**Background**

Plumbers cut copper, brass and thin stainless tube on site, often with the tube already fixed close to a wall. They change size many times a day, and winding a cutter open and shut wastes time. We need a hand-held pipe cutter that rolls a cutting wheel round the tube and can be set quickly to any common size.

**Goals**

- Cut tube of 6 to 35 mm outside diameter, with walls up to 2 mm.
- Close onto any size with one thumb movement of 40 N or less, then stay on the tube unaided.
- Free the setting after the cut with 15 N or less from the thumb.
- Reach 1,000 N at the wheel with no more than 2 N m of hand torque.
- Make a cut that closes on itself and does not run off in a spiral.
- Allow the wheel to be changed without tools, and carry one spare.
- Remove the burr inside the bore. The edge that does this must be out of reach of a 12 mm finger when put away.

**Constraints**

- Fits within 200 x 75 x 50 mm at every cutting setting, with the deburring edge put away.
- Mass 450 g or less.
- Survives 3 N m of hand torque with the adjustment run hard against its forward end.
- Used daily in damp, dusty places, with greasy or wet hands.
- 50,000 a year.
- The maker is a hand-tool factory with its own foundry and machine shop. It cannot work magnesium.

The designer's answer:

**Holding 6 mm and 35 mm in one hook**

The tube has to lie between rollers on one side and the wheel on the other, and the whole load closes round a C-shaped hook. I take 1,000 N at the wheel as the working load.

One pair of rollers does not cover the range. Set 33 mm apart to cradle a 35 mm tube, 11.5 mm rollers leave a 21 mm gap, and a 6 mm tube drops through. Set 12 mm apart, they touch a 35 mm tube only 15 degrees either side of the centre line, so it rocks easily. I use both pairs, with the outer one 6.1 mm nearer the wheel. The 35 mm tube then rests on the outer pair at 45 degrees. Tube up to about 34 mm still rests on the inner pair. At 28 mm the outer rollers stand 1 mm clear, and limit the rocking without carrying the tube.

The worst roller load is 500 N / cos 45° = 710 N. Each roller is hardened bearing steel, 17 mm long, with two 4 x 8 x 8 needle bearings on a 4 mm hardened dowel. The dowel sees at most 355 N x 8.6 mm in bending, taken to the middle of the far seat, or 490 MPa, which hardened steel carries.

**Forty millimetres of travel without forty millimetres of winding**

The wheel needs 40 mm of travel: forward far enough to cut 2 mm into a 6 mm tube, and back far enough to open the mouth to 35.5 mm. With a 1.5 mm pitch, a plain screw and nut needs 27 turns. A screw that travels with its knob also makes the tool 40 mm longer when open: 178 + 40 = 218 mm, over the limit.

So the screw turns in place, and the wheel rides on a slide that can let go of it. A rocking catch in the slide carries eight teeth of a nut, held up against the screw by a light spring. The position of its pivot does the work. The tube's push acts about 5 mm above the pivot and turns the teeth into the thread. The 15-degree flanks push them out again with only about two thirds of that moment. A thumb push toward the tube reverses the axial force, so both effects open the catch and it clicks along at about 4 N.

The catch can drop back about 2.1 mm before it bites, which would leave the wheel loose on the tube. I therefore let the wheel's holder slide 2.5 mm in the slide's nose against a spring. At about 2.3 N/mm, compressed 9 to 11.5 mm, it gives 21 to 27 N. More feed seats the holder on solid metal, and the cut is then rigid.

**Feed and thrust**

The screw is Tr 8 x 1.5. Left-hand thread makes a clockwise turn close the tool. At 1,000 N and a friction of 0.12, the thread takes 0.70 N m and the collar 0.63 N m. The lead angle is 3.8 degrees against about 7 degrees of friction, so the setting holds. A 3 N m wrench against the forward stop gives 3 / 1.33, or about 2,300 N. On a freshly greased screw friction can fall to 0.08, the two torques to 0.54 and 0.42 N m, and the same wrench then gives 3 / 0.96, or about 3,100 N.

That force runs from the catch through its 3 mm pin: 3,100 N over two sections of 7.1 mm² is 218 MPa in shear. The catch also pushes the screw sideways, so an eye on the slide surrounds the screw just behind the teeth, with an oil-soaked bronze bush. The eye is also the stop, against a lug under the handle's roof.

The slide goes in from the rear, so the handle's end wall is a separate sintered bronze block. Two 3 mm spring pins hold it, under the knob's skirt where they cannot work out.

**Wheel, spare and burr**

The wheel is 20 mm across on a 13 mm hub, which leaves 3.5 mm of edge. A 17 mm wheel would leave exactly 2 mm, with nothing spare for a 2 mm wall. Its axle pushes out by hand past a sprung ball. The spare sits inside the knob on a peg of the snap-in cap. This shortens the knob's seat on the screw to 7.2 mm, about one diameter, so I knurl the seat and rivet the screw's hollow end over the hub.

The deburring blade slides in a flat tunnel along the hook's back. A travel of 29 mm takes its point from about 7 mm inside the mouth to about 22 mm outside. The button's springy arm carries a tooth that latches at both ends.

**What 50,000 a year asks of the shapes**

Body, slide and knob are die cast in aluminium A380. Magnesium is ruled out. Zinc, at 6.6 g/cm³ against 2.7, would use up the mass allowance with the first 10 g of casting replaced.

The body parts on its middle plane with 1.5 degrees of draft. One side core leaves through the hook's mouth and another forms the button's slot. Guide, tunnel and roller seats are machined afterwards, because draft would spoil them. The body and knob are powder coated, the slide nickel plated.

The catch is metal injection moulded in 42CrMo4, since its part-thread and lever would be slow to mill. The holder is pressed and sintered stainless steel, ground on four sides. Rollers and wheels are turned, hardened and ground from 100Cr6. The screw is turned and its thread case hardened, and the axle is cold headed. Cap and deburrer carrier are moulded in acetal, the carrier over the stamped blade. Needle bearings, dowels, bush, washer, circlip, ball and spring pins are bought; the three springs are coiled.

**Putting it together**

1. Press the bearings into rollers and wheels, then fit the rollers with axles pressed in from the far side.
2. Build up the slide with bush, wheel spring, holder, cross pin, catch spring, catch and its pin. Lay the wheel in the fork and run the slide in from the rear.
3. Click in the wheel axle. It is too long to pass through the guide already fitted.
4. Screw in the feed screw, then add washer, end block, spring pins and circlip.
5. Press on the knob and rivet the screw, with the slide drawn back against the collar and backed up so the circlip takes no load.
6. Snap in the cap with the spare, and slide in the deburrer.

**Check against the brief**

The model does not yet have one change called for below: the deeper position for the stowed blade.

- Tube 6 to 35 mm: met on geometry. The mouth is 35.5 mm, and the seated wheel reaches 2.2 mm into a 6 mm tube. Trial cuts are still to be made.
- Thumb setting: met by calculation, 27 + 4 = 31 N including the wheel spring, against 40 N. After the worst drop-back, 0.4 mm of spring travel is left, so the tool stays on.
- Release: met with the wheel free, 3 N at the button's front end and 11 N at its middle, against 15 N. With the wheel still sprung onto a tube it takes more. After a wall over 1 mm it can stay so, because the hub lands on the tube before the spring runs out. That push has to be worked out, and the button moved further from the pivot if it is over 15 N.
- Torque at 1,000 N: met, about 1.3 to 1.5 N m against 2 N m.
- 1,000 N in the hook: to be tested. With cheeks 5.25 mm thick I estimate 140 MPa in the thin wall beside the inner roller seats, close to the yield of A380. Wringing 3 N m onto a solid bar, with the screw freshly greased, would then give 140 x 3.1 = 430 MPa. About 320 MPa breaks A380, and a snapped hook can injure the hand. The rollers must stand proud of the cheeks, so that wall cannot grow toward the tube. The hook is therefore 34 mm wide, which makes the cheeks 8.25 mm thick: 140 x 5.25 / 8.25 = 89 MPa at 1,000 N, and about 280 MPa with 3 N m on a solid bar. There the wall yields but should not break. That is a small margin on an estimate, and a die casting this thick can hide pores, so before release the stress and the lasting bend there have to be worked out in full, and sample hooks must take 3 N m on a solid bar without breaking, with the screw freshly greased.
- 3 N m at the forward stop: to be tested. The lug's flat has only about 22 mm² to bear on, or 140 MPa with the screw freshly greased, and the eye's face is drafted 2 degrees, so the lug's lower edge takes more. How much is still to be calculated; if it passes the yield of A380, the eye's face must be milled square.
- Cut closing on itself: to be tested. Guide and holder plays of 0.05 and 0.03 mm allow about 0.4 degrees of twist. Left free, that is π x 35 x tan 0.4° = 0.8 mm a turn on the largest tube, so both fits must be tightened unless the cutting load takes up the play.
- Wheel change and spare: met without tools. Only 3 to 5 N of spring presses on the axle's ball, and the spare is in the knob.
- Burr: to be tested on every size. The hook's nose limits entry into large tube, to an estimated 8 mm at 35 mm.
- Finger reach: missed. I estimate that a stiff 12 mm probe stops only 1 mm short of the blade. A soft fingertip pressed into the button's slot, which is open above the blade, gives more than that, so before release the stowed blade must lie further below the surface of the hook's back. How far has to be found in trials with a soft fingertip as well as the probe. The tunnel's floor is only about 2 mm above the handle's hollow, so the hollow has to be lowered with it. The travel has to grow too, because the curved nose covers more of a deeper blade.
- Size: met, 177.7 x 66.7 x 41.6 mm against 200 x 75 x 50 mm, with the length constant at every setting.
- Mass: to be weighed. I estimate 435 g, 15 g under the limit. The thick cheeks account for about 47 g of it, and take the tool well past my own aim of 375 g. The sum must be redone with the deeper blade.
- Damp and dust: to be tested. Nothing is sealed; thread, guide and bearings rely on grease. Grip with wet or greasy hands is untried too, and the knob's flutes must be deepened if a hand slips below 1.5 N m.
- Volume: the processes suit 50,000 a year.

design.py (build123d, millimetres) builds the pieces and their assembly, and ends with product, the parts list, where each made piece names the folder of its shop programs. Its other words: bodies: what moves as one, the first standing still; joins: how the copies of a body hold; joints: a tree, each at 0 in the pose drawn; after: joints that move first; holds_by: the pair that keeps a setting, or hand, or load; stops: copies that meet at the end of a range; couples: gears, screws, belts and cables; springs: their two ends; order: each copy with the way it comes from, and how far; show: about six seconds of the product at work; stands: false if it is held, hung or bolted down; comes_out: pulls right out; limbs: a latch, tab or flap that bends as part of its piece; yearly: how many are made in a year; spec: the ratings, loads, sizes and flows of such a product. Part 1 of 2:

FILE: design.py
"""Quick-adjust tube cutter for tube of 6 to 35 mm.

The tool's own frame has its origin on the cutting wheel's axis, x along the handle
to the knob, y toward the back of the hook, and z along the tube.
"""
import math
from functools import cache

from build123d import *


DRAFT = 1.5  # of the castings, from their parting
FEED_Y = 11.5  # axis of feed screw and knob
CLOSE, OPEN = 14.2, 25.8  # the slide's travel: 2 mm into a 6 mm tube with the wheel spring seated, and back to let a 35 mm tube in
SPRUNG = 2.5  # the wheel's travel against its spring: more than the catch can fall back
PRESS = 0.02  # by which the seats of m6 dowels, drawn cups and the bush are tight
PIN_D, PIN_L = 3, 16  # cross pin and catch pin, ISO 8734

# Rollers, on needle bearings HK0408 and hardened h6 dowels
ROLLER_D, ROLLER_EDGE = 11.5, 0.3
ROLLER_L = 17
INNER_PAIR, OUTER_PAIR = (-28.9, 6), (-22.8, 16.4)
ROLLER_AT = [(x, side * y) for x, y in (INNER_PAIR, OUTER_PAIR) for side in (1, -1)]
ROLLER_BORE, ROLLER_BEARING_L, BEARING_GAP, NEEDLE_D, CUP_WALL = 8 - PRESS, 8, 0.5, 1.5, 0.5
ROLLER_AXLE_D, ROLLER_AXLE_L, ROLLER_SEAT_END = 4, 30, 13.6  # pressed flush with the far face, blind on the near side
ROLLER_SEAT_D = ROLLER_AXLE_D - 0.03  # reamed H7; this fit alone keeps the axles in

# Body
HOOK_W, HANDLE_W = 34, 23  # the hook's cheeks have to take 3 N m wrung onto a solid bar
HANDLE_LOW, HANDLE_TOP, HANDLE_END = -1.5, 25.5, 98.2
BACK_AT, BACK_SLOPE = (9, 38.9), 10  # the straight of the back, under the deburrer's button
BEVEL = 28  # slope of the broad bevel along the back
BODY_ROWS = [  # corner x, y, its radius, width, edge radius, corner of the bevel's crease
    (110, HANDLE_TOP, 6, HANDLE_W, 5),
    (53, HANDLE_TOP, 9, HANDLE_W, 5),
    (42.3, 33, 9, HOOK_W, 2, (41.5, 29.5)),
    (-42.5, 48, 31, HOOK_W, 0.8, (-33, 38.5)),
    (-42.5, -3, 70, HOOK_W, 2, (-39.3, -3)),
    (-36, -21.3, 5, HOOK_W, 2),
    (-17.9, -21.3, 4.3, HOOK_W, 2),
    (-17.9, -13.4, 4, HOOK_W, 2),
    (-22.7, -11.7, 4, HOOK_W, 2),
    (-24.9, -6.8, 10, HOOK_W, 2),
    (-27.1, 1, 12, HOOK_W, 2),
    (-23, 10.7, 4, HOOK_W, 2),
    (-18.8, 12.8, 4, HOOK_W, 2),
    (-17.3, 16.8, 5, HOOK_W, 2),
    (-3.5, 22.2, 21, HOOK_W, 2),
    (15, 14.8, 20, HOOK_W, 2),
    (20, HANDLE_LOW, 5.5, HOOK_W, 2.5),
    (38, HANDLE_LOW, 12, HOOK_W, 3),
    (52, HANDLE_LOW, 12, HANDLE_W, 3),
    (110, HANDLE_LOW, 6, HANDLE_W, 3),
]
BODY_RAMP = (1, 2, 17, 18)  # the corners between which the hook thins to the handle
RECESS_SLANT, RECESS_DEEP = 19, 0.6
GRIP_RECESSES = [(56.2, 2.5, 8), (71.2, 9.5, 7), (85.2, 16, 6.5)]  # lower front corner, width
PANEL_AT, PANEL_W, PANEL_DEEP = (28, 10.5), 8, 0.7
SPIGOT_D, SPIGOT_FLATS = 28.5, 24  # under the knob's skirt
GUIDE_W, FLANGE_W, RIB_LOW, RIB_TOP, GUIDE_TOP = 17.3, 16.55, 6.1, 9.1, 12.1  # the slide's T-slot: ribs and flange guide it
RIB_GAP, GUIDE_STOCK, SEAT_CORNER = 14.1, 0.4, 6
THROAT_W, THROAT_TOP = 20.8, 4.3  # room for the ends of the wheel's axle
LUG_W, LUG_LOW, LUG_TIP, LUG_SLOPE = 8, 15.9, 3, 38  # the slide's forward stop hangs from the roof and meets the eye between its gussets
CORE_WAY = -40  # the side core for guide and rollers leaves through the hook's mouth
ROLLER_POCKET_W = 17.5
TRACK_W, TRACK_H, TRACK_Y, TRACK_END = 17, 4, -4.4, 24  # the deburrer's tunnel under the back, and the centre of its round end
LIPS, NOTCH_W, FLARE = (-5.8, 3.2), 3.2, (-28, -24)  # edges of the button's slot, the latch's notches, its lead-in

# Slide
SLIDE_W, SLIDE_NECK, GUIDE_PLAY, SLIDE_STOCK = 17, 13.3, 0.05, 0.3
EYE_X, EYE_L, EYE_W, EYE_TOP = 68.5, 8, 12.8, 20  # backs the screw up, and is the stop both ways
BUSH_D, TROUGH_D = 10, 8.6  # the screw's crests run in an oil-soaked bush in the eye
GUSSET_L, GUSSET_FLAT = 22, 3  # either side of the screw, in front of the eye and as high
SLIDE_ROWS = [
    (EYE_X + EYE_L, GUIDE_TOP, 0.8, SLIDE_W, 0.4),
    (0.7, GUIDE_TOP, 1.2, SLIDE_W, 0.4),
    (0.7, 9.3, 1, SLIDE_W, 0.4),
    (3.3, 4.8, 1, SLIDE_W, 0.4),
    (3.3, -4.8, 1, SLIDE_W, 0.4),
    (0.3, -10, 3, SLIDE_W, 0.8),
    (0.3, -14.2, 3.2, SLIDE_W, 1.4),
    (4.8, -14.2, 3.2, SLIDE_W, 0.6, (4.2, -12.4)),
    (11, -9.4, 14, SLIDE_W, 0.6, (10.3, -7.4)),
    (49.8, -6.7, 3, SLIDE_W, 0.6, (50.4, -4.8)),
    (55, -10.5, 6, SLIDE_W, 0.6, (55.3, -8.4)),
    (61.5, -8, 6, SLIDE_W, 0.6, (60, -6.7)),
    (63.5, -1.2, 1.5, SLIDE_W, 1.5),
    (EYE_X + EYE_L, 1.5, 0.8, SLIDE_W, 0.6),
]
THUMB_GRIPS = [([(5.2, -14.3), (9.8, -11.3), (15.3, -9.7)], 9), ([(52, -8.8), (59, -9.5), (63.3, -3.5)], 11)]  # their run, grooves
NOTCH_X, NOTCH_D = 3.3, 8.6  # room for the axle's head
CROSS_PIN_X, SLOT_W, SLOT_L = 14.4, 3.2, 6.5
POCKET_CORNER = 2.1  # of the holder's milled pocket; cast ears clear the holder's edges
WHEEL_SPRING = {"wire": 0.8, "outer": 7.5, "active_coils": 6, "free_length": 20.5, "fitted_length": 11.5}  # 21 to 27 N

# Wheel, on a needle bearing HK0609, with its holder and axle
WHEEL_D, HUB_D = 20, 13
WHEEL_BEARING_L, HUB_W, HUB_EDGE, WHEEL_BORE, EDGE_ANGLE = 9, 9.4, 0.3, 10 - PRESS, 40
HOLDER_NOSE, HOLDER_H = -5, 9
HOLDER_END, HOLDER_W, HOLDER_PLAY, FORK_GAP = 20, 13.5, 0.03, 9.55
AXLE_HEX, AXLE_DIMPLE = 6.4, (1, 0.4)
AXLE_D, AXLE_PLAY, AXLE_LEAD, AXLE_HEAD, AXLE_TIP = 6, 0.01, 0.3, 2.5, -10
AXLE_SEAT = HOLDER_W / 2 + 0.05
BALL_D, BALL_OUT, BALL_IN, BALL_Z, BALL_BORE, SPRING_BORE = 2.5, 0.5, 0.8, -7.8, 2.6, 2.3  # a sprung ball behind the far cheek keeps the axle in
BALL_X = AXLE_D / 2 + BALL_OUT - BALL_D / 2
BALL_SPRING = {"wire": 0.3, "outer": 2.1, "active_coils": 4, "free_length": 4, "fitted_length": 3.2}
BALL_STEP, BALL_FLOOR = BALL_X - BALL_IN - 0.5, BALL_X - 1 - BALL_SPRING["fitted_length"]

# Catch: its pivot lies below its teeth, so the cutting force draws them in and a push toward the tube cams them out
CATCH_W, CATCH_PIVOT, CATCH_HOLE, CATCH_SWING = 5, (46.5, 3.7), 3.1, 7.5
BUTTON_RUN, BUTTON_GROOVES = [(36.2, -12.2), (43.5, -11), (50.4, -8.3)], 10
NUT_X, NUT_L, NUT_W, NUT_LOW, NUT_BORE, BACKLASH = 55, 12, 8.2, 5.5, 6.5, 0.25  # eight teeth
NUT_TOP = [(NUT_X + NUT_L, 10.3), (NUT_X, 9)]  # the rear teeth swing further, so they wrap further
CATCH_FLOOR, CATCH_SPRING_AT = 0.5, (56.5, -5.4)
CATCH_SPRING = {"wire": 0.4, "outer": 4.5, "active_coils": 6, "free_length": 12, "fitted_length": 8}

# Feed screw, Tr 8 x 1.5 left-hand (ISO 2904), greased, and its end block
SCREW_D, CREST_D, PITCH, ROOT_D, ROOT_W, FLANK = 8, 7.9, 1.5, 6.2, 0.55, 15
SCREW_TIP, RELIEF_D, RELIEF_L, CENTRE_DEEP = 39, 6, 3, 2
COLLAR_X, COLLAR_D, COLLAR_L = EYE_X + EYE_L + OPEN, 13, 2
THRUST_D, THRUST_T = 14, 1  # shim ring DIN 988
BLOCK_X, BLOCK_L, BLOCK_TOP, BLOCK_PLAY = COLLAR_X + COLLAR_L + THRUST_T, 8, 21, 0.1
BLOCK_END = BLOCK_X + BLOCK_L
BLOCK_PIN_D, BLOCK_PIN_AT = 3, [(BLOCK_X + BLOCK_L / 2, FEED_Y + side * 6.5) for side in (1, -1)]  # ISO 8752
JOURNAL_D, CLIP_X, CLIP_GROOVE_D, CLIP_GROOVE_W = 7.95, BLOCK_END + 0.1, 7.6, 0.9  # DIN 471
KNURL_X, KNURL_D, SCREW_END, SCREW_EDGE = CLIP_X + CLIP_GROOVE_W + 0.9, 7.05, 122.4, 0.4  # straight knurl, pressed into the knob up to its shoulder
RIVET_D, RIVET_BORE, RIVET_DEEP, RIVET_SPREAD = 8.6, 4, 1.5, 1.1  # the soft, hollow end is then spun over into the hub's countersink

# Knob and cap
KNOB_X, KNOB_CROWN, KNOB_END = 99, 123, 133.8
KNOB_FRONT_R, KNOB_R, KNOB_END_R = 16.9, 20.8, 16.3
FLUTES, FLUTE_FLANK, FLUTE_DEEP, FLUTE_FRONT, KNOB_TURN = 8, 22, 2.6, 0.6, 216
SKIRT_R, WEB_T, HUB_R, HUB_BORE, ROOM_R = 15.1, 3, 6.5, 7, 14.7
WINDOW_X, WINDOW_L, WINDOW_W = 123.2, 3.2, 8.5
CAP_X, CAP_R, CAP_T, LIP_R, LIP_H, LIP_ARC = 132.3, 15.2, 1.6, 16.3, 1.3, 120
ARM_W, ARM_T, BARB, BARB_X, BARB_RAMP, NAIL_GAP = 7, 0.9, 0.4, WINDOW_X + WINDOW_L - 0.55, 45, 0.7
KEY_W, KEY_H, KEY_TURN = 1.6, 2.5, 45  # two keys let the cap in only where its barbs meet the windows
SPARE_X, PEG_SLIT, PEG_BEAD = CAP_X - 0.1 - HUB_W / 2, 3, 0.25  # the spare wheel clicks onto a split peg
BEAD_X = SPARE_X - HUB_W / 2 + 0.9

# Deburrer, along the back; its button is pushed sideways to unlatch it
BUTTON_H, BUTTON_R, LOBES, LOBE_R, LOBE_STEP = 5.7, 8.6, 5, 1.9, 22.5
CARRIER_NOSE, CARRIER_PLAY, CARRIER_ROOM, BUTTON_W, DEBURR = -15, 0.1, 12.2, 6, 29
GATE_FLAT = TRACK_END + TRACK_W / 2 - 0.8  # on the round tail, keeps the gate's vestige off the tunnel's end
DETENT_X, DETENT_L, DETENT_ROOT, DETENT_T, DETENT_DEEP, DETENT_BEND = 8.5, 2.6, 27.5, 2.7, 0.9, 4  # the latch's tooth and arm
DETENT_Y = LIPS[1] + DETENT_DEEP - DETENT_T / 2
BLADE_T, BLADE_W, BLADE_L, BLADE_TIP, BLADE_BEVEL = 1, 11, 9, 1, 40
TANG_W, TANG_L, TANG_HOLE, TANG_HOLE_X, BLADE_CORNER = 9, 5, 2, CARRIER_NOSE + 2.5, 0.6

BACK = Pos(*BACK_AT) * Rot(0, 0, -BACK_SLOPE)
SPINDLE = Pos(0, FEED_Y) * Rot(0, 90, 0) * Rot(0, 0, KNOB_TURN)
TRACK = BACK * Pos(0, TRACK_Y) * Rot(-90, 0, 0)
NOTCHES_AT = [(DETENT_X - out, LIPS[1] + DETENT_DEEP) for out in (0, DEBURR)]
LOW = (Align.CENTER, Align.CENTER, Align.MIN)
CUT = Mode.SUBTRACT


def tan(degrees):
    return math.tan(math.radians(degrees))


def skin(rows, ramp=None):
    """A casting with rounded corners and edges, drafted both ways from z = 0. Its rows run anticlockwise."""
    corners, nets, bends = [Vector(row[:2]) for row in rows], [], []
    sides = [corner - corners[k - 1] for k, corner in enumerate(corners)]
    turns = [(a.normalized(), b.normalized()) for a, b in zip(sides, sides[1:] + sides[:1])]
    for corner, (a, b), (_, _, _, width, edge, *crease) in zip(corners, turns, rows):
        inward = Vector(0, 0, 1).cross(a + b) / (1 + a.dot(b))
        top = width / 2 - (tan(BEVEL) * (Vector(*crease) - corner).length / inward.length if crease else 0)
        wall = [corner + inward * z * tan(DRAFT) + Vector(0, 0, z) for z in (0, top - edge, top)]
        nets.append([*wall, Vector(*crease[0], width / 2) if crease else wall[2] + inward * edge])
    for k, (a, b) in enumerate(turns):
        half, after = math.acos(min(a.dot(b), 1)) / 2, (k + 1) % len(rows)
        reach = rows[k][2] * (math.tan(half) or 0.2)
        ends = [[p + (q - p) * reach / side.length for p, q in zip(nets[k], nets[n])] for n, side in ((k - 1, sides[k]), (after, sides[after]))]
        bends.append(([ends[0], nets[k], ends[1]], [1, math.cos(half), 1]))
    strips = [strip for k, bend in enumerate(bends) for strip in (([bends[k - 1][0][2], bend[0][0]], [1, 1]), bend)]
    faces = [Face.make_bezier_surface([line[band] for line in net], [[w * u for u in across] for w in weights])
             for net, weights in strips for band, across in ((slice(0, 2), [1, 1]), (slice(1, 4), [1, 0.75, 1]))]
    rim = [Edge.make_bezier(*[line[3] for line in net], weights=weights) for net, weights in strips]
    flats = [rim]
    if ramp:
        a, b, c, d = (2 * k + 1 for k in ramp)
        faces += [Face.make_surface_from_curves(p, q.reversed()) for p, q in zip(rim[a:b + 1], rim[d:c - 1:-1])]
        flats = [[*run, Edge.make_line(run[-1] @ 1, run[0] @ 0)] for run in (rim[b + 1:c], rim[d + 1:] + rim[:a])]
    faces += [Face(Wire(run)) for run in flats]
    return Solid(Shell(faces + [face.mirror(Plane.XY) for face in faces])).fix()


def side_core(outline, width, at, way, draft=DRAFT, radius=1.2):
    """The steel for a pocket of that outline: width across at the point at, and wider toward the angle way."""
    with BuildPart() as steel:
        with BuildSketch():
            Polygon(*outline, align=None)
        extrude(amount=width, both=True)
        with BuildSketch(Plane(Pos(*at) * Rot(0, 0, way) * Rot(90, 0, 0))):
            Polygon(*[(x, side * (width / 2 + x * tan(draft))) for x, side in ((-40, -1), (140, -1), (140, 1), (-40, 1))], align=None)
        extrude(amount=200, both=True, mode=Mode.INTERSECT)
        fillet(steel.edges(), radius)
    return steel.part


def thread_grooves(root_d, root_w, start, turns):
    """Turns of a left-hand trapezoidal groove about z, from that height."""
    rise = SCREW_D / 2 + 0.2 - root_d / 2
    with BuildPart() as turn:
        with BuildSketch(Plane.XZ):
            Polygon(*[(root_d / 2 + r, side * (root_w / 2 + r * tan(FLANK))) for r, side in ((0, -1), (rise, -1), (rise, 1), (0, 1))], align=None)
        sweep(path=Edge.make_helix(PITCH, PITCH, root_d / 2, lefthand=True), is_frenet=True)
    return [Pos(0, 0, start + k * PITCH) * turn.part for k in range(turns)]


@cache
def body_cores():
    """What the side cores leave hollow: guide and handle, the rollers' pocket, the slot for the deburrer's button."""
    stop, roof, shelf = EYE_X - CLOSE, BLOCK_TOP - GUIDE_STOCK, RIB_LOW - GUIDE_STOCK
    mouth = side_core([(10, -8), (60, -60), (194, -60), (119, shelf), (8, shelf)], GUIDE_W - 2 * GUIDE_STOCK, (0, HANDLE_LOW), -90, radius=0.8)
    throat = side_core([(10, -7), (59, -58), (102, -48), (33, THROAT_TOP), (9, THROAT_TOP)], THROAT_W, (0, THROAT_TOP), -90)
    lug = side_core([(stop, LUG_LOW), (stop, LUG_LOW + 12), (stop - LUG_TIP - 12 / tan(LUG_SLOPE), LUG_LOW + 12), (stop - LUG_TIP, LUG_LOW)], LUG_W, (stop, LUG_LOW), 90, 2.5, 0.8)
    with BuildPart() as handle:
        add(side_core([(12, -8), (62, -58), (192, -58), (119, 4), (117, roof), (COLLAR_X - 8, roof), (COLLAR_X - 12, roof + 2), (stop - 2, roof + 2),
                       (-21, 35.5), (-28, 31), (-20, 20)], RIB_GAP, (0, RIB_LOW), -90, 1.2, 0.8))
        add(lug, mode=CUT)
        fillet(handle.edges(Select.NEW), 1.5)
    rollers = side_core([(-27.5, -30), (-29.5, -15), (-36.5, -8.7), (-38, 8), (-36, 21), (-30, 30), (-24.5, 33.5), (-8, 20.2), (70, -44), (20, -75)],
                        ROLLER_POCKET_W, OUTER_PAIR, CORE_WAY, 0.8)
    floor, width = TRACK_Y - TRACK_H / 2 + GUIDE_STOCK, LIPS[1] - LIPS[0] - 4 * GUIDE_STOCK
    slot = side_core([(-40, floor), (TRACK_END + 2, floor), (TRACK_END + 2.3, 1), (-70, 58), (-110, 30)], width, (TRACK_END, floor), 180 + CORE_WAY + BACK_SLOPE, 0.6, 0.8)
    return mouth + throat + handle.part, rollers, BACK * Pos(0, 0, -sum(LIPS) / 2) * slot


@cache
def body_outside():
    with BuildPart() as recesses:
        for x, y, width in GRIP_RECESSES:
            with BuildSketch(Plane.XY.offset(HANDLE_W / 2 + 1)) as band:
                lean = (30 - y) * tan(RECESS_SLANT)
                Polygon((x, y), (x + width, y), (x + width + lean, 30), (x + lean, 30), align=None)
                fillet(band.vertices(), 1.5)
            extrude(amount=-HANDLE_W / 2 - 1, taper=DRAFT)
        with BuildSketch(Plane.YZ.offset(50)) as floor:  # the recesses wrap over the handle's top
            top, side = HANDLE_TOP - RECESS_DEEP, HANDLE_W / 2 - RECESS_DEEP
            Polygon((0, -1), (top + tan(DRAFT), -1), (top - side * tan(DRAFT), side), (0, side), align=None)
            fillet(floor.vertices().sort_by_distance((top, side, 0))[0], BODY_ROWS[0][4] - RECESS_DEEP)
        extrude(amount=50, mode=CUT)
        with BuildSketch(Plane.XY.offset(HOOK_W / 2 - PANEL_DEEP)):
            with Locations(Pos(*PANEL_AT) * Rot(0, 0, 90 - RECESS_SLANT) * Pos(15, 0)):
                SlotCenterToCenter(30, PANEL_W)
        extrude(amount=2, taper=-10)
    with BuildPart() as spigot:
        with BuildSketch():
            with Locations((BLOCK_END, FEED_Y)):
                Rectangle(BLOCK_END - HANDLE_END + 0.7, 2 * SPIGOT_D, align=(Align.MAX, Align.CENTER))
        extrude(amount=SPIGOT_FLATS / 2, both=True, taper=DRAFT)
        with Locations((BLOCK_END, FEED_Y)):
            Cylinder(SPIGOT_D / 2, 40, rotation=(0, 90, 0), mode=Mode.INTERSECT)
    with BuildPart() as outside:
        add(skin(BODY_ROWS, BODY_RAMP))
        with BuildSketch(Plane.XZ):
            ends = HANDLE_END - HOOK_W * tan(DRAFT)
            Polygon((HANDLE_END, 0), (ends, -HOOK_W), (120, -HOOK_W), (120, HOOK_W), (ends, HOOK_W), align=None)
        extrude(amount=40, both=True, mode=CUT)
        add(spigot.part)
        add([recesses.part, recesses.part.mirror(Plane.XY)], mode=CUT)
    return outside.part


def make_body():
    with BuildPart() as body:
        add(body_outside())
        add(body_cores(), mode=CUT)
        for low, high, width in ((HANDLE_LOW - 3, RIB_LOW, GUIDE_W), (RIB_TOP, GUIDE_TOP, FLANGE_W)):  # the guide, either side of its ribs
            with Locations((0, low)):
                Box(BLOCK_END + 1, high - low, width, align=(Align.MIN, Align.MIN, Align.CENTER), mode=CUT)
        with BuildSketch(Plane.XZ.offset(-BLOCK_TOP)):  # seat of the end block
            with Locations((COLLAR_X - SEAT_CORNER, 0)):
                RectangleRounded(30, GUIDE_W, SEAT_CORNER, align=(Align.MIN, Align.CENTER))
        extrude(amount=BLOCK_TOP, mode=CUT)
        with BuildSketch(Plane(TRACK)):
            SlotCenterPoint((-30, 0), (TRACK_END, 0), TRACK_W)
        extrude(amount=TRACK_H / 2, both=True, mode=CUT)
        with BuildSketch(Plane(TRACK)):  # the button's slot; the stowed notch has a ramp, the working notch is square both ways
            SlotCenterPoint((-30, sum(LIPS) / 2), (TRACK_END, sum(LIPS) / 2), LIPS[1] - LIPS[0])
            with Locations([(x, y - NOTCH_W) for x, y in NOTCHES_AT]):
                SlotCenterToCenter(2 * NOTCH_W, NOTCH_W, rotation=90)
            x, y = NOTCHES_AT[0]
            for toe, heel in ((x - NOTCH_W / 2 - DETENT_DEEP, x - NOTCH_W / 2), FLARE[::-1]):
                Polygon((toe, 0), (toe, LIPS[1]), (heel, y), (heel + math.copysign(1.5, heel - toe), y), (heel + math.copysign(1.5, heel - toe), 0), align=None)
        extrude(amount=2 * TRACK_H, mode=CUT)
        with BuildSketch(Plane.XY.offset(ROLLER_SEAT_END)):
            with Locations(ROLLER_AT):
                Circle(ROLLER_SEAT_D / 2)
        extrude(amount=-HOOK_W, mode=CUT)
        with Locations(BLOCK_PIN_AT):
            Cylinder(BLOCK_PIN_D / 2, SPIGOT_D, mode=CUT)
    return body.part

@cache
def slide_outside():
    plain = skin(SLIDE_ROWS)
    groove = Solid.make_cone(0.35, 0.35 + SLIDE_W * tan(2 * DRAFT) / 2, SLIDE_W / 2)
    runs = [(Edge.make_three_point_arc(*run), count) for run, count in THUMB_GRIPS]
    with BuildPart() as outside:
        add(plain)
        with BuildPart(mode=Mode.PRIVATE) as side:
            with Locations([plain.closest_points(run @ (k / (count - 1)))[0] for run, count in runs for k in range(count)]):
                add(groove)
            with BuildSketch(Plane.XY.offset(SLIDE_NECK / 2 + SLIDE_STOCK)):  # for the body's rib
                with Locations((EYE_X / 2, (RIB_LOW + RIB_TOP) / 2)):
                    Rectangle(2 * EYE_X, RIB_TOP - RIB_LOW - 2 * SLIDE_STOCK)
            extrude(amount=2, taper=-2 * DRAFT)
            with BuildSketch(Plane.XY.offset(FORK_GAP / 2 + 0.7)):
                with Locations((NOTCH_X, 0)):
                    Circle(NOTCH_D / 2)
                with Locations((CROSS_PIN_X + (SLOT_L - PIN_D) / 2, 0)):
                    SlotOverall(SLOT_L, SLOT_W)
            extrude(amount=4, taper=-0.5)
        add([side.part, side.part.mirror(Plane.XY)], mode=CUT)
        back = EYE_X + EYE_L - 0.1
        eye = [(back, EYE_TOP), (EYE_X - GUSSET_FLAT, EYE_TOP), (EYE_X - GUSSET_L, RIB_TOP), (back, RIB_TOP)]
        add(skin([(x, y, 0.7, EYE_W, 0.5) for x, y in eye]))
    return outside.part

@cache
def slide_cores():
    """What the side cores leave hollow: at the nose for wheel, holder and spring, on top for screw and catch."""
    floor, reach = HOLDER_END + SPRUNG - SLIDE_STOCK, 40
    with BuildPart() as nose:
        with BuildSketch(Plane.YZ.offset(floor)):
            Rectangle(HOLDER_H - 3 * SLIDE_STOCK, HOLDER_W - 3 * SLIDE_STOCK)
        extrude(amount=-reach, taper=-0.5)
        with BuildSketch(Plane.YZ.offset(floor + 2 * SLIDE_STOCK)):  # the ears
            with GridLocations(HOLDER_H - POCKET_CORNER, HOLDER_W - POCKET_CORNER, 2, 2):
                RectangleRounded(POCKET_CORNER + 0.6, POCKET_CORNER + 0.6, 0.7)
        extrude(amount=-reach, taper=-0.5)
        with Locations(Plane.YZ.offset(floor)):
            Cone(WHEEL_SPRING["outer"] / 2 + 0.29, WHEEL_SPRING["outer"] / 2 + 0.15, HOLDER_END + WHEEL_SPRING["fitted_length"] - floor, align=LOW)
        for r, width in ((WHEEL_D / 2 + 0.4, 3.4), (HUB_D / 2 + 0.4, HUB_W + 0.6)):
            flat = r * tan(22.5)
            add(side_core([(floor - reach, -r - 0.4), (SPRUNG + flat, -r), (SPRUNG + r, -flat), (SPRUNG + r, flat), (SPRUNG + flat, r), (floor - reach, r + 0.4)],
                          width, (SPRUNG + r, 0), 180, 1, 0.5))
    with BuildPart() as top:
        x, y = CATCH_SPRING_AT
        add(side_core([(34.2, -16), (50.6, -16), (51.2, CATCH_FLOOR), (EYE_X - 0.8, CATCH_FLOOR), (EYE_X - 0.6, FEED_Y), (EYE_X - 0.6, 40), (33.2, 40)],
                      CATCH_W + 0.3, (0, -8), 90, 0.6, 0.4))
        add(side_core([(NUT_X - 0.6, 2.2), (EYE_X - 0.5, 2.2), (EYE_X + 0.8, 40), (NUT_X - 1.6, 40)], NUT_W + 0.4, (0, 2.2), 90, 1, 1))
        with BuildSketch(Plane.YZ.offset(SCREW_TIP - OPEN - 1)):
            with Locations((FEED_Y, 0)):
                Circle(TROUGH_D / 2)
            with Locations((FEED_Y - 0.1, 0)):
                Trapezoid(TROUGH_D + 0.98, 28.6, 91, rotation=-90, align=(Align.CENTER, Align.MIN))
        extrude(amount=NUT_X + 1 - (SCREW_TIP - OPEN - 1))
        with Locations(Plane.ZX.offset(y) * Pos(0, x)):
            Cone(CATCH_SPRING["outer"] / 2 + 0.15, CATCH_SPRING["outer"] / 2 + 0.3, 7, align=LOW)
    return nose.part, top.part


def make_slide():
    with BuildPart() as slide:
        add(slide_outside())
        add(slide_cores(), mode=CUT)
        with BuildSketch(Plane.YZ):  # grooves and flange, milled to the body's ribs
            for low, high, width in ((RIB_LOW - GUIDE_PLAY / 2, RIB_TOP + GUIDE_PLAY / 2, SLIDE_NECK), (RIB_TOP, EYE_TOP, FLANGE_W - GUIDE_PLAY)):
                with Locations((low, 0)):
                    with GridLocations(0, width + 3, 1, 2):
                        Rectangle(high - low, 3, align=(Align.MIN, Align.CENTER))
        extrude(amount=2 * EYE_X, mode=CUT)
        with BuildSketch(Plane.YZ):  # the holder's pocket
            RectangleRounded(HOLDER_H + HOLDER_PLAY, HOLDER_W + HOLDER_PLAY, POCKET_CORNER)
        extrude(amount=HOLDER_END + SPRUNG, mode=CUT)
        with Locations(Plane.YZ.offset(EYE_X + EYE_L) * Pos(FEED_Y, 0)):
            Hole((BUSH_D - PRESS) / 2, EYE_L + 1)
        with Locations(CATCH_PIVOT):
            Cylinder((PIN_D - PRESS) / 2, 2 * SLIDE_W, mode=CUT)
    return slide.part


@cache
def nut_core():
    """The screw as the part-nut sees it: with backlash, most of it on the side toward which the teeth swing out."""
    tip_w = ROOT_W + (NUT_BORE - ROOT_D) * tan(FLANK) - BACKLASH
    first = SCREW_TIP + ((NUT_X - SCREW_TIP) // PITCH - 2) * PITCH - 0.45 * BACKLASH
    with BuildPart() as core:
        with Locations((0, 0, NUT_X - 0.5)):
            Cylinder(CREST_D / 2 + 0.02, NUT_L + 1, align=LOW, rotation=(0, 0, 100))
        add(thread_grooves(NUT_BORE, tip_w, first, math.ceil(NUT_L / PITCH) + 5), mode=CUT)
    return SPINDLE * core.part


@cache
def catch_outside():
    x, y = CATCH_PIVOT
    spring_x, seat = CATCH_SPRING_AT[0], CATCH_SPRING_AT[1] + CATCH_SPRING["fitted_length"]
    under = lambda at: (at, y - (y - CATCH_FLOOR) / math.cos(math.radians(CATCH_SWING)) + (at - x) * tan(CATCH_SWING))  # lies flat on the floor when pressed
    with BuildPart() as catch:
        with BuildSketch() as side:
            with BuildLine():
                button = ThreePointArc(*BUTTON_RUN)
                Polyline(button @ 1, (50, -6), (49.8, 0.4), (51.1, 1.9), (spring_x - 2.6, 1.9), (spring_x - 2.6, seat), (spring_x + 2.6, seat), under(spring_x + 3.4),
                         under(NUT_X + NUT_L), *NUT_TOP, (NUT_X, 7.1), (x - 2.5, 6.9), (36.2, -2.5), button @ 0)
            make_face()
            fillet(side.vertices().filter_by(lambda v: v.X < 51), 0.9)
            with Locations([button @ ((k + 1.3) / (BUTTON_GROOVES + 1.6)) for k in range(BUTTON_GROOVES)]):
                Circle(0.4, mode=CUT)
            with Locations(CATCH_PIVOT):
                Circle(CATCH_HOLE / 2, mode=CUT)
        extrude(amount=CATCH_W / 2, both=True)
        for way in (1, -1):  # the part-nut is wider than the lever
            with BuildSketch(Plane.XY.offset(way * CATCH_W / 2)):
                Polygon((NUT_X, NUT_LOW), (NUT_X + NUT_L, NUT_LOW), *NUT_TOP, align=None)
            extrude(amount=way * (NUT_W - CATCH_W) / 2)
    return catch.part


def make_catch():
    with BuildPart() as catch:
        add(catch_outside())
        add(nut_core(), mode=CUT)
    return catch.part


def holder_blank(stock=0):
    with BuildPart() as holder:
        with BuildSketch(Plane.XZ) as plan:
            with BuildLine():
                Polyline((HOLDER_END, 0), (HOLDER_END, HOLDER_W / 2 + stock), (HOLDER_NOSE, HOLDER_W / 2 + stock), (HOLDER_NOSE, FORK_GAP / 2),
                         (HUB_D / 2 + 0.6, FORK_GAP / 2), (HUB_D / 2 + 0.6, 1.6), (WHEEL_D / 2 + 0.6, 1), (WHEEL_D / 2 + 0.6, 0))
                mirror(about=Plane.XZ)
            make_face()
            fillet(plan.vertices().filter_by(lambda v: abs(v.Y) > 0.5), 0.5)
        extrude(amount=HOLDER_H / 2 + stock, both=True)
    return holder.part


def make_wheel_holder():
    with BuildPart() as holder:
        add(holder_blank())
        Cylinder(AXLE_D / 2, 2 * HOLDER_W, mode=CUT)
        with Locations((CROSS_PIN_X, 0)):
            Cylinder((PIN_D - PRESS) / 2, 2 * HOLDER_W, mode=CUT)
    return holder.part


def make_cutting_wheel():
    root = (WHEEL_D - HUB_D) / 2 * tan(EDGE_ANGLE / 2)
    with BuildPart() as wheel:
        with BuildSketch(Plane.XZ):
            half = [(HUB_D / 2, root), (HUB_D / 2, HUB_W / 2 - HUB_EDGE), (HUB_D / 2 - HUB_EDGE, HUB_W / 2), (WHEEL_BORE / 2, HUB_W / 2)]
            Polygon((WHEEL_D / 2, 0), *half, *[(r, -z) for r, z in reversed(half)], align=None)
        revolve(axis=Axis.Z)
    return wheel.part


def make_wheel_axle(staked=True):
    end = AXLE_SEAT + AXLE_HEAD
    with BuildPart() as axle:
        with Locations((0, 0, AXLE_TIP)):
            Cylinder((AXLE_D - AXLE_PLAY) / 2, AXLE_SEAT - AXLE_TIP, align=LOW, rotation=(0, 0, 90))
        chamfer(axle.edges().filter_by(GeomType.CIRCLE).sort_by(Axis.Z)[0], AXLE_LEAD)
        with BuildSketch(Plane.XY.offset(AXLE_SEAT)):
            RegularPolygon(AXLE_HEX / 2, 6, major_radius=False)
        extrude(amount=AXLE_HEAD)
        with Locations((0, 0, end - AXLE_DIMPLE[1])):
            Cone(0, *AXLE_DIMPLE, align=LOW, mode=CUT)
        with BuildSketch(Plane.XY.offset(BALL_Z)):  # the cross hole: its step stops the ball, and its rim is staked over it
            r = BALL_BORE / 2
            rim = [(BALL_X + 0.35, r), (BALL_X + 1.6, 0.42)] if staked else [(AXLE_D, r)]
            Polygon((BALL_FLOOR, 0), (BALL_FLOOR, SPRING_BORE / 2), (BALL_STEP, SPRING_BORE / 2), (BALL_STEP, r), *rim, (rim[-1][0], 0), align=None)
        revolve(axis=Axis((0, 0, BALL_Z), (1, 0, 0)), mode=CUT)
    return axle.part


def make_roller():
    with BuildPart() as roller:
        Cylinder(ROLLER_D / 2, ROLLER_L)
        chamfer(roller.edges().filter_by(GeomType.CIRCLE), ROLLER_EDGE)
        Hole(ROLLER_BORE / 2)
    return roller.part


def make_feed_screw(riveted=True):
    relief, edge = COLLAR_X - RELIEF_L, (CREST_D - RELIEF_D) / 2
    r, bore, floor = KNURL_D / 2, RIVET_BORE / 2, SCREW_END - RIVET_DEEP
    if riveted:
        rim = [(r, SCREW_END - RIVET_D / 2 + r), (RIVET_D / 2, SCREW_END), (bore + RIVET_SPREAD, SCREW_END), (bore, SCREW_END - RIVET_SPREAD)]
    else:
        rim = [(r, SCREW_END - SCREW_EDGE), (r - SCREW_EDGE, SCREW_END), (bore, SCREW_END)]
    with BuildPart() as screw:
        with BuildSketch(Plane.XZ):
            Polygon((0, SCREW_TIP + CENTRE_DEEP), (CENTRE_DEEP * tan(30), SCREW_TIP),
                    (RELIEF_D / 2, SCREW_TIP), (CREST_D / 2, SCREW_TIP + edge), (CREST_D / 2, relief - edge), (RELIEF_D / 2, relief), (RELIEF_D / 2, COLLAR_X),
                    (COLLAR_D / 2, COLLAR_X), (COLLAR_D / 2, COLLAR_X + COLLAR_L), (JOURNAL_D / 2, COLLAR_X + COLLAR_L), (JOURNAL_D / 2, KNURL_X), (r, KNURL_X),
                    *rim, (bore, floor), (0, floor - bore * tan(20)), align=None)
            with Locations((CLIP_GROOVE_D / 2, CLIP_X)):
                Rectangle(1, CLIP_GROOVE_W, align=Align.MIN, mode=CUT)
        revolve(axis=Axis.Z)
        add(thread_grooves(ROOT_D, ROOT_W, SCREW_TIP - PITCH, math.ceil((relief - SCREW_TIP) / PITCH) + 1), mode=CUT)
    return screw.part


@cache
def block_blank():
    with BuildPart() as block:
        with BuildSketch():
            RectangleRounded(GUIDE_W - BLOCK_PLAY, 2 * (BLOCK_TOP - FEED_Y) - BLOCK_PLAY, 0.8)
        extrude(amount=BLOCK_L)
    return block.part


def make_end_block():
    with BuildPart() as block:
        add(block_blank())
        Hole(SCREW_D / 2)
        with Locations([(0, y - FEED_Y, x - BLOCK_X) for x, y in BLOCK_PIN_AT]):
            Cylinder(BLOCK_PIN_D / 2, SPIGOT_D, rotation=(0, 90, 0), mode=CUT)
    return block.part


@cache
def knob_outside():
    with BuildPart() as knob:
        with BuildSketch(Plane.XZ) as side:
            with BuildLine():
                Polyline((KNOB_END_R, KNOB_END), (0, KNOB_END), (0, KNOB_X), (KNOB_FRONT_R - 0.1, KNOB_X), (KNOB_R - 0.15, KNOB_CROWN - 2.5))
                TangentArc((KNOB_R, KNOB_CROWN), (KNOB_R - 0.15, KNOB_CROWN - 2.5), tangent=(-0.01, -1))
                Bezier((KNOB_R, KNOB_CROWN), (KNOB_R - 0.05, KNOB_CROWN + 5), (KNOB_END_R + 2.5, KNOB_END - 0.7), (KNOB_END_R, KNOB_END))
            make_face()
            fillet(side.vertices().sort_by_distance((KNOB_FRONT_R, KNOB_X, 0))[0], 1.2)
        revolve(axis=Axis.Z)
        with BuildPart(mode=Mode.PRIVATE) as flute:
            root = KNOB_R - FLUTE_DEEP
            for z, r in ((KNOB_X, KNOB_FRONT_R - FLUTE_FRONT), (KNOB_CROWN, root), (KNOB_END, root - 0.3)):
                with BuildSketch(Plane.XY.offset(z)):
                    Polygon((r, 0), (r + 7 * tan(FLUTE_FLANK), -7), (r + 5, 0), (r + 7 * tan(FLUTE_FLANK), 7), align=None)
            loft(ruled=True)
        with PolarLocations(0, FLUTES, 180 / FLUTES):
            add(flute.part, mode=CUT)
    return knob.part


@cache
def knob_rooms():
    """The hollows in front of the web and behind it."""
    with BuildPart() as front:
        with Locations((0, 0, KNOB_X)):
            Cone(SKIRT_R, SKIRT_R - (KNURL_X - KNOB_X) * tan(2), KNURL_X - KNOB_X, align=LOW)
        fillet(front.edges().filter_by(GeomType.CIRCLE).sort_by(Axis.Z)[-1], 1)
    with BuildPart() as rear:
        web = KNURL_X + WEB_T
        with BuildSketch(Plane.XZ) as room:
            Polygon((0, SCREW_END), (HUB_R, SCREW_END), (HUB_R + 0.3, web), (ROOM_R - (CAP_X - web) * tan(2), web), (ROOM_R, CAP_X),
                    (CAP_R + 0.1, CAP_X), (CAP_R + 0.2, KNOB_END), (0, KNOB_END), align=None)
            fillet(room.vertices().group_by(Axis.Y)[0], 1)
        revolve(axis=Axis.Z)
        with Locations((0, 0, KNURL_X)):  # the hub's bore as cast
            Cone(HUB_BORE / 2 - 0.7, HUB_BORE / 2 - 0.3, SCREW_END - KNURL_X, align=LOW)
        with BuildSketch(Plane.XY.offset(CAP_X - KEY_H - 0.3)):  # the keyways
            Rectangle(2 * CAP_R, KEY_W + 0.3, rotation=KEY_TURN)
        extrude(amount=KEY_H + 0.4, taper=-1)
    return front.part, rear.part


def knob_windows():
    with BuildPart() as window:
        with BuildSketch(Plane.YZ.offset(ROOM_R - 2)):
            with Locations((0, WINDOW_X + WINDOW_L / 2)):
                RectangleRounded(WINDOW_W - 0.4, WINDOW_L - 0.2, 0.4)
        extrude(amount=30, taper=-DRAFT)
    return window.part, window.part.rotate(Axis.Z, 180)


def make_knob():
    with BuildPart() as knob:
        add(knob_outside())
        add([*knob_rooms(), *knob_windows()], mode=CUT)
        with Locations((0, 0, SCREW_END)):
            CounterSinkHole(HUB_BORE / 2, RIVET_D / 2, SCREW_END - KNOB_X, 90)
    return knob.part


def make_cap():
    hook, tip, top = BARB_X + BARB / tan(BARB_RAMP), WINDOW_X + 0.4, CAP_X + CAP_T
    wall = ROOM_R - (CAP_X - hook) * tan(2)  # the knob's, at the window
    with BuildPart() as cap:
        with BuildSketch(Plane.XZ):  # snap arm; its barb is ramped both ways, so the cap comes off by its lip
            Polygon((wall - 0.1 - ARM_T, tip), (wall - 0.3, tip), (wall + BARB, BARB_X - 0.4), (wall + BARB, BARB_X), (wall - 0.1, hook + 0.1 / tan(BARB_RAMP)),
                    (wall, CAP_X), (wall - 0.2 - ARM_T, CAP_X), align=None)
        revolve(axis=Axis.Z)
        with BuildSketch(Plane.XY.offset(CAP_X)):
            Rectangle(3 * CAP_R, ARM_W + 0.3)
        extrude(amount=tip - CAP_X - 1, taper=1, mode=Mode.INTERSECT)
        with Locations((0, 0, CAP_X)):
            Cone(CAP_R - 0.1, CAP_R, CAP_T, align=LOW)
        with BuildSketch(Plane.XZ.rotated((0, 0, -LIP_ARC / 2))) as lip:  # undercut for a thumbnail
            Polygon((CAP_R - 4, top), (CAP_R, top), (LIP_R, top + NAIL_GAP), (LIP_R - 0.1, top + LIP_H), (CAP_R - 2, top + LIP_H), align=None)
            fillet(lip.vertices().group_by(Axis.Y)[-1], 0.5)
        revolve(axis=Axis.Z, revolution_arc=LIP_ARC)
        with BuildSketch(Plane.XY.offset(CAP_X)):  # the keys
            with PolarLocations(CAP_R - 1.2, 2, KEY_TURN):
                Rectangle(2, KEY_W)
        extrude(amount=-KEY_H, taper=1)
        with BuildPart():  # the split peg; its beads lie behind the spare wheel's needles
            end, r = SPARE_X - HUB_W / 2, AXLE_D / 2
            with BuildSketch(Plane.XZ):
                Polygon((PEG_SLIT / 2 + 0.1, end), (r - 0.3, end), (r + PEG_BEAD, BEAD_X - 0.2), (r + PEG_BEAD, BEAD_X), (r - 0.08, BEAD_X + 0.5), (r, CAP_X), (PEG_SLIT / 2, CAP_X), align=None)
            revolve(axis=Axis.Z)
            with BuildSketch(Plane.XY.offset(end)):
                Rectangle(2 * AXLE_D, PEG_SLIT + 0.2)
            extrude(amount=CAP_X - end, taper=0.6, mode=CUT)
    return cap.part


def blade_outline():
    """Blade and carrier lie flat: x along the back, z outward from the middle of the track."""
    half = [(CARRIER_NOSE - BLADE_L, BLADE_TIP / 2), (CARRIER_NOSE - 1, BLADE_W / 2), (CARRIER_NOSE + 1, BLADE_W / 2), (CARRIER_NOSE + 2, TANG_W / 2), (CARRIER_NOSE + TANG_L, TANG_W / 2)]
    return [(x, -y) for x, y in half] + half[::-1]


def make_deburring_blade():
    outline = blade_outline()
    with BuildPart() as blade:
        with BuildSketch() as flat:
            Polygon(*outline, align=None)
            fillet(flat.vertices().filter_by(lambda v: v.X > CARRIER_NOSE), BLADE_CORNER)
            with Locations((TANG_HOLE_X, 0)):
                Circle(TANG_HOLE / 2, mode=CUT)
        extrude(amount=BLADE_T / 2, both=True)
        for start, end in (outline[:2], outline[-2:]):  # the two cutting edges
            along = (Vector(end) - Vector(start)).normalized()
            with BuildSketch(Plane((*start, -BLADE_T / 2), Vector(0, 0, 1).cross(along), along)):
                Polygon((0, 0), (2 * BLADE_T / tan(BLADE_BEVEL), 2 * BLADE_T), (-1, 2 * BLADE_T), (-1, 0), align=None)
            extrude(amount=2 * BLADE_L, both=True, mode=CUT)
    return blade.part

def carrier_shapes():
    """The carrier's outside, and the hollow under its button."""
    rail, high, centre = TRACK_W / 2 - CARRIER_PLAY, TRACK_H / 2 - CARRIER_PLAY, BUTTON_H - TRACK_Y - LOBE_R - BUTTON_R
    spread = LOBE_STEP * (LOBES - 1) / 2
    end = Vector(0, BUTTON_R).rotate(Axis.Z, -spread) + Vector(LOBE_R - 0.02, centre)
    with BuildPart() as hollow:
        with BuildSketch(Plane.XY.offset(-high)):
            RectangleRounded(2 * end.X - 5, BUTTON_W - 3.2, 1)
        extrude(amount=14, taper=1)
        with Locations((0, 0, centre)):
            Cylinder(BUTTON_R - 0.6, BUTTON_W, rotation=(90, 0, 0), mode=Mode.INTERSECT)
    with BuildPart() as carrier:
        with BuildSketch(Plane.XZ):  # the scalloped button
            with Locations((0, centre)):
                Circle(BUTTON_R + 1.1)
                with PolarLocations(BUTTON_R, LOBES, 90 - spread, LOBES * LOBE_STEP):
                    Circle(LOBE_R)
            Rectangle(2 * end.X, end.Y, align=(Align.CENTER, Align.MIN))
        extrude(amount=BUTTON_W, both=True)
        with BuildSketch():
            RectangleRounded(2 * end.X + 0.05, BUTTON_W, 1)
        extrude(amount=14, taper=1, mode=Mode.INTERSECT)
        with BuildSketch() as frame:  # a frame of nose, rails and round tail; the button stands in it on a springy arm
            with Locations((TRACK_END + CARRIER_PLAY, 0)):
                Circle(rail)
                Rectangle(TRACK_END + CARRIER_PLAY - CARRIER_NOSE, 2 * rail, align=(Align.MAX, Align.CENTER))
            with Locations((GATE_FLAT, 0)):
                Rectangle(rail, TRACK_W, align=(Align.MIN, Align.CENTER), mode=CUT)
            with Locations((DETENT_ROOT, 0)):
                RectangleRounded(DETENT_ROOT + end.X + 1.1, CARRIER_ROOM, 0.8, align=(Align.MAX, Align.CENTER), mode=CUT)
            RectangleRounded(2 * end.X + 0.1, BUTTON_W + 0.1, 1)
            with Locations((0, DETENT_Y)):
                Rectangle(DETENT_ROOT + 1, DETENT_T, align=(Align.MIN, Align.CENTER))
            fillet(frame.vertices().sort_by_distance((DETENT_ROOT, DETENT_Y, 0))[:2], 0.8)
        extrude(amount=high, both=True)
        with BuildSketch(Plane.XY.offset(high)):  # the tooth, which drops into the notches
            with Locations((DETENT_X, DETENT_Y)):
                Rectangle(DETENT_L, DETENT_T)
        extrude(amount=2, taper=1)
    return carrier.part, hollow.part


def make_deburrer_carrier():
    outside, hollow = carrier_shapes()
    with BuildPart() as carrier:
        add(outside)
        add([hollow, make_deburring_blade()], mode=CUT)
    return carrier.part


def make_spring(spring):
    with BuildPart() as coil:
        Cylinder(spring["outer"] / 2, spring["fitted_length"], align=LOW)
        Hole(spring["outer"] / 2 - spring["wire"])
    return coil.part


def make_wheel_spring():
    return make_spring(WHEEL_SPRING)


def make_catch_spring():
    return make_spring(CATCH_SPRING)


def make_ball_spring():
    return make_spring(BALL_SPRING)


def make_ball():
    with BuildPart() as ball:
        Sphere(BALL_D / 2)
    return ball.part


def make_bush():
    with BuildPart() as bush:
        Cylinder(BUSH_D / 2, EYE_L, align=LOW)
        Hole(SCREW_D / 2)
        chamfer(bush.edges().filter_by(GeomType.CIRCLE), 0.3)
    return bush.part

def make_bearing_cup(bore, width):
    with BuildPart() as cup:
        Cylinder(bore / 2 + NEEDLE_D + CUP_WALL, width)
        fillet(cup.edges().filter_by(GeomType.CIRCLE), 0.8 * CUP_WALL)
        Cylinder(bore / 2 + NEEDLE_D, width - 2 * CUP_WALL, mode=CUT)
        Hole(bore / 2 + 0.2 * NEEDLE_D)
    return cup.part


def make_bearing_needles(bore, width):
    middle, room = (bore + NEEDLE_D) / 2, width - 2 * CUP_WALL
    with BuildPart() as needles:
        Cylinder(middle + 0.25 * NEEDLE_D, room - 0.2)  # the cage
        Hole(middle - 0.2 * NEEDLE_D)
        with PolarLocations(middle, 2 * bore):
            Cylinder(NEEDLE_D / 2 - 0.01, room - 1.2)
    return needles.part


def make_dowel(d, length, lead):
    with BuildPart() as pin:
        with BuildSketch(Plane.XZ) as side:
            Polygon((0, 0), (d / 2 - lead * tan(15), 0), (d / 2, lead), (d / 2, length), (0, length), align=None)
            fillet(side.vertices().sort_by_distance((d, length, 0))[0], 0.08 * d)  # the end that is struck
        revolve(axis=Axis.Z)
    return pin.part


def make_spring_pin():
    with BuildPart() as pin:
        Cylinder(BLOCK_PIN_D / 2, SPIGOT_FLATS)
        chamfer(pin.edges().filter_by(GeomType.CIRCLE), 0.3)
        Hole(0.3 * BLOCK_PIN_D)
        Box(BLOCK_PIN_D, 0.4, SPIGOT_FLATS, align=(Align.MIN, Align.CENTER, Align.CENTER), mode=CUT)
    return pin.part


def make_washer(bore, outside, thickness):
    with BuildPart() as washer:
        Cylinder(outside / 2, thickness, align=LOW)
        Hole(bore / 2)
    return washer.part


def make_circlip():
    inner = CLIP_GROOVE_D / 2
    with BuildPart() as clip:
        with BuildSketch():
            with Locations((0, 0.3)):
                Circle(inner + 1.2)
            Rectangle(6.6, inner + 3.2, align=(Align.CENTER, Align.MAX))  # the lugs
            Circle(inner + 3.2, mode=Mode.INTERSECT)
            Circle(inner, mode=CUT)
            Rectangle(1.8, 2 * inner, align=(Align.CENTER, Align.MAX), mode=CUT)
            with Locations((-2.1, -5.4), (2.1, -5.4)):
                Circle(0.6, mode=CUT)
        extrude(amount=CLIP_GROOVE_W - 0.1)
    return clip.part


TOOL = Pos(0, 0, 40.4) * Rot(0, -50, 0) * Rot(90, 0, 0)
FEED = TOOL * Pos(0, FEED_Y) * Rot(0, 90, 0)
KNOB = TOOL * SPINDLE
DEBURRER = TOOL * TRACK
WHEEL_PLACES = [TOOL, KNOB * Pos(0, 0, SPARE_X)]
BEARING_PLACES = [TOOL * Pos(*xy, side * (ROLLER_BEARING_L + BEARING_GAP) / 2) for xy in ROLLER_AT for side in (1, -1)]

if __name__ == "__main__":
    roller, wheel, pin, roller_axle = make_roller(), make_cutting_wheel(), make_dowel(PIN_D, PIN_L, 0.5), make_dowel(ROLLER_AXLE_D, ROLLER_AXLE_L, 0.3)
    assembly = Compound(children=[
        TOOL * make_body(),  # Body-1
        *[TOOL * Pos(*xy) * roller for xy in ROLLER_AT],  # Roller
        *[place * make_bearing_cup(ROLLER_AXLE_D, ROLLER_BEARING_L) for place in BEARING_PLACES],  # Roller bearing cup
        *[place * make_bearing_needles(ROLLER_AXLE_D, ROLLER_BEARING_L) for place in BEARING_PLACES],  # Roller bearing needles
        *[TOOL * Pos(*xy, ROLLER_AXLE_L - HOOK_W / 2) * Rot(180, 0, 0) * roller_axle for xy in ROLLER_AT],  # Roller axle
        TOOL * make_slide(),  # Slide-1
        FEED * Pos(0, 0, EYE_X) * make_bush(),  # Eye bush-1
        TOOL * make_catch(),  # Catch-1
        TOOL * Pos(*CATCH_PIVOT, -PIN_L / 2) * pin,  # Catch pin-1
        TOOL * Pos(*CATCH_SPRING_AT) * Rot(-90, 0, 0) * make_catch_spring(),  # Catch spring-1
        TOOL * make_wheel_holder(),  # Wheel holder-1
        TOOL * Pos(CROSS_PIN_X, 0, -PIN_L / 2) * pin,  # Cross pin-1
        TOOL * Pos(HOLDER_END, 0) * Rot(0, 90, 0) * make_wheel_spring(),  # Wheel spring-1
        *[place * wheel for place in WHEEL_PLACES],  # Cutting wheel
        *[place * make_bearing_cup(AXLE_D, WHEEL_BEARING_L) for place in WHEEL_PLACES],  # Wheel bearing cup
        *[place * make_bearing_needles(AXLE_D, WHEEL_BEARING_L) for place in WHEEL_PLACES],  # Wheel bearing needles
        TOOL * make_wheel_axle(),  # Wheel axle-1
        TOOL * Pos(BALL_FLOOR, 0, BALL_Z) * Rot(0, 90, 0) * make_ball_spring(),  # Ball spring-1
        TOOL * Pos(BALL_X, 0, BALL_Z) * make_ball(),  # Axle ball-1
        KNOB * make_feed_screw(),  # Feed screw-1
        FEED * Pos(0, 0, COLLAR_X + COLLAR_L) * make_washer(SCREW_D, THRUST_D, THRUST_T),  # Thrust washer-1
        FEED * Pos(0, 0, BLOCK_X) * make_end_block(),  # End block-1
        *[TOOL * Pos(*xy) * make_spring_pin() for xy in BLOCK_PIN_AT],  # Block pin
        FEED * Pos(0, 0, CLIP_X) * make_circlip(),  # Circlip-1
        KNOB * make_knob(),  # Knob-1
        KNOB * make_cap(),  # Cap-1
        DEBURRER * make_deburrer_carrier(),  # Deburrer carrier-1
        DEBURRER * make_deburring_blade(),  # Deburring blade-1
    ])


def at(*point, frame=TOOL):
    return list((frame * Pos(*point)).position)


def way(*direction, frame=TOOL):
    return list((frame * Pos(*direction)).position - frame.position)


def made(name, material, finish, **more):
    return {name: {"folder": name.lower().replace(" ", "_"), "material": material, "finish": finish, **more}}


def bought(name, what, material, finish, **more):
    return {name: {"bought": what, "material": material, "finish": finish, **more}}


def put(copies, direction, travel, **more):
    return {"put": [copies] if isinstance(copies, str) else copies, "from": direction, "travel": travel, **more}


def bearing(kind, n):
    return [f"{kind} bearing cup-{n}", f"{kind} bearing needles-{n}"]


REAR, FRONT, UP, NEAR, FAR = way(1, 0, 0), way(-1, 0, 0), way(0, 1, 0), way(0, 0, 1), way(0, 0, -1)
MOUTH, OUT = way(1, tan(CORE_WAY), 0), way(-1, 0, 0, frame=DEBURRER)
PER_MM, ROLLERS = 360 / PITCH, range(1, len(ROLLER_AT) + 1)
ROLLER_BEARING, WHEEL_BEARING = "drawn cup needle bearing HK0408, 4 x 8 x 8", "drawn cup needle bearing HK0609, 6 x 10 x 9"
DOWEL = f"hardened dowel pin {PIN_D} m6 x {PIN_L}, steel, ISO 8734"

product = {
    "name": "Quick-adjust tube cutter, 6 to 35 mm",
    "yearly": 50000,
    "stands": False,
    "pieces": {
        **made("Body", "aluminium A380", "#dc0a0a paint"),
        **made("Slide", "aluminium A380", "nickel"),
        **made("Knob", "aluminium A380", "#0a3cd2 paint"),
        **made("Roller", "bearing steel 100Cr6", "ground steel"),
        **made("Cutting wheel", "bearing steel 100Cr6", "blackened steel"),
        **made("Wheel axle", "case-hardening steel 16MnCr5", "copper", set=True),
        **made("Wheel holder", "sintered stainless steel", "stainless steel"),
        **made("Catch", "alloy steel 42CrMo4", "blackened steel"),
        **made("Feed screw", "case-hardening steel 16MnCr5", "blackened steel", set=True),
        **made("End block", "sintered bronze", "bronze"),
        **made("Cap", "acetal (POM)", "black plastic"),
        **made("Deburrer carrier", "acetal (POM)", "black plastic"),
        **made("Deburring blade", "stainless steel 420", "stainless steel"),
        **made("Wheel spring", "spring steel", "spring steel"),
        **made("Catch spring", "spring steel", "spring steel"),
        **made("Ball spring", "spring steel", "spring steel"),
        **bought("Roller bearing cup", ROLLER_BEARING, "case-hardened sheet steel", "bright steel", grams=0.88),
        **bought("Roller bearing needles", ROLLER_BEARING, "bearing steel 100Cr6", "bright steel", grams=0.72),
        **bought("Wheel bearing cup", WHEEL_BEARING, "case-hardened sheet steel", "bright steel", grams=1.38),
        **bought("Wheel bearing needles", WHEEL_BEARING, "bearing steel 100Cr6", "bright steel", grams=1.12),
        **bought("Roller axle", f"hardened dowel pin {ROLLER_AXLE_D} h6 x {ROLLER_AXLE_L}, steel", "hardened steel, 60 HRC", "ground steel"),
        **bought("Cross pin", DOWEL, "hardened steel, 60 HRC", "blackened steel"),
        **bought("Catch pin", DOWEL, "hardened steel, 60 HRC", "blackened steel"),
        **bought("Block pin", "slotted spring pin ISO 8752 3 x 24, heavy duty, 6.32 kN", "spring steel", "oiled spring steel", flexible=True),
        **bought("Eye bush", f"sintered bronze bush {SCREW_D} x {BUSH_D} x {EYE_L}", "sintered bronze SINT-A50, oil-soaked", "bronze"),
        **bought("Circlip", "shaft circlip DIN 471 8 x 0.8, groove 7.6 x 0.9", "spring steel", "blackened spring steel", flexible=True),
        **bought("Thrust washer", "shim ring 8 x 14 x 1, steel, DIN 988", "steel strip, cold rolled", "steel"),
        "Axle ball": {"bought": f"BALL {BALL_D}"},
    },
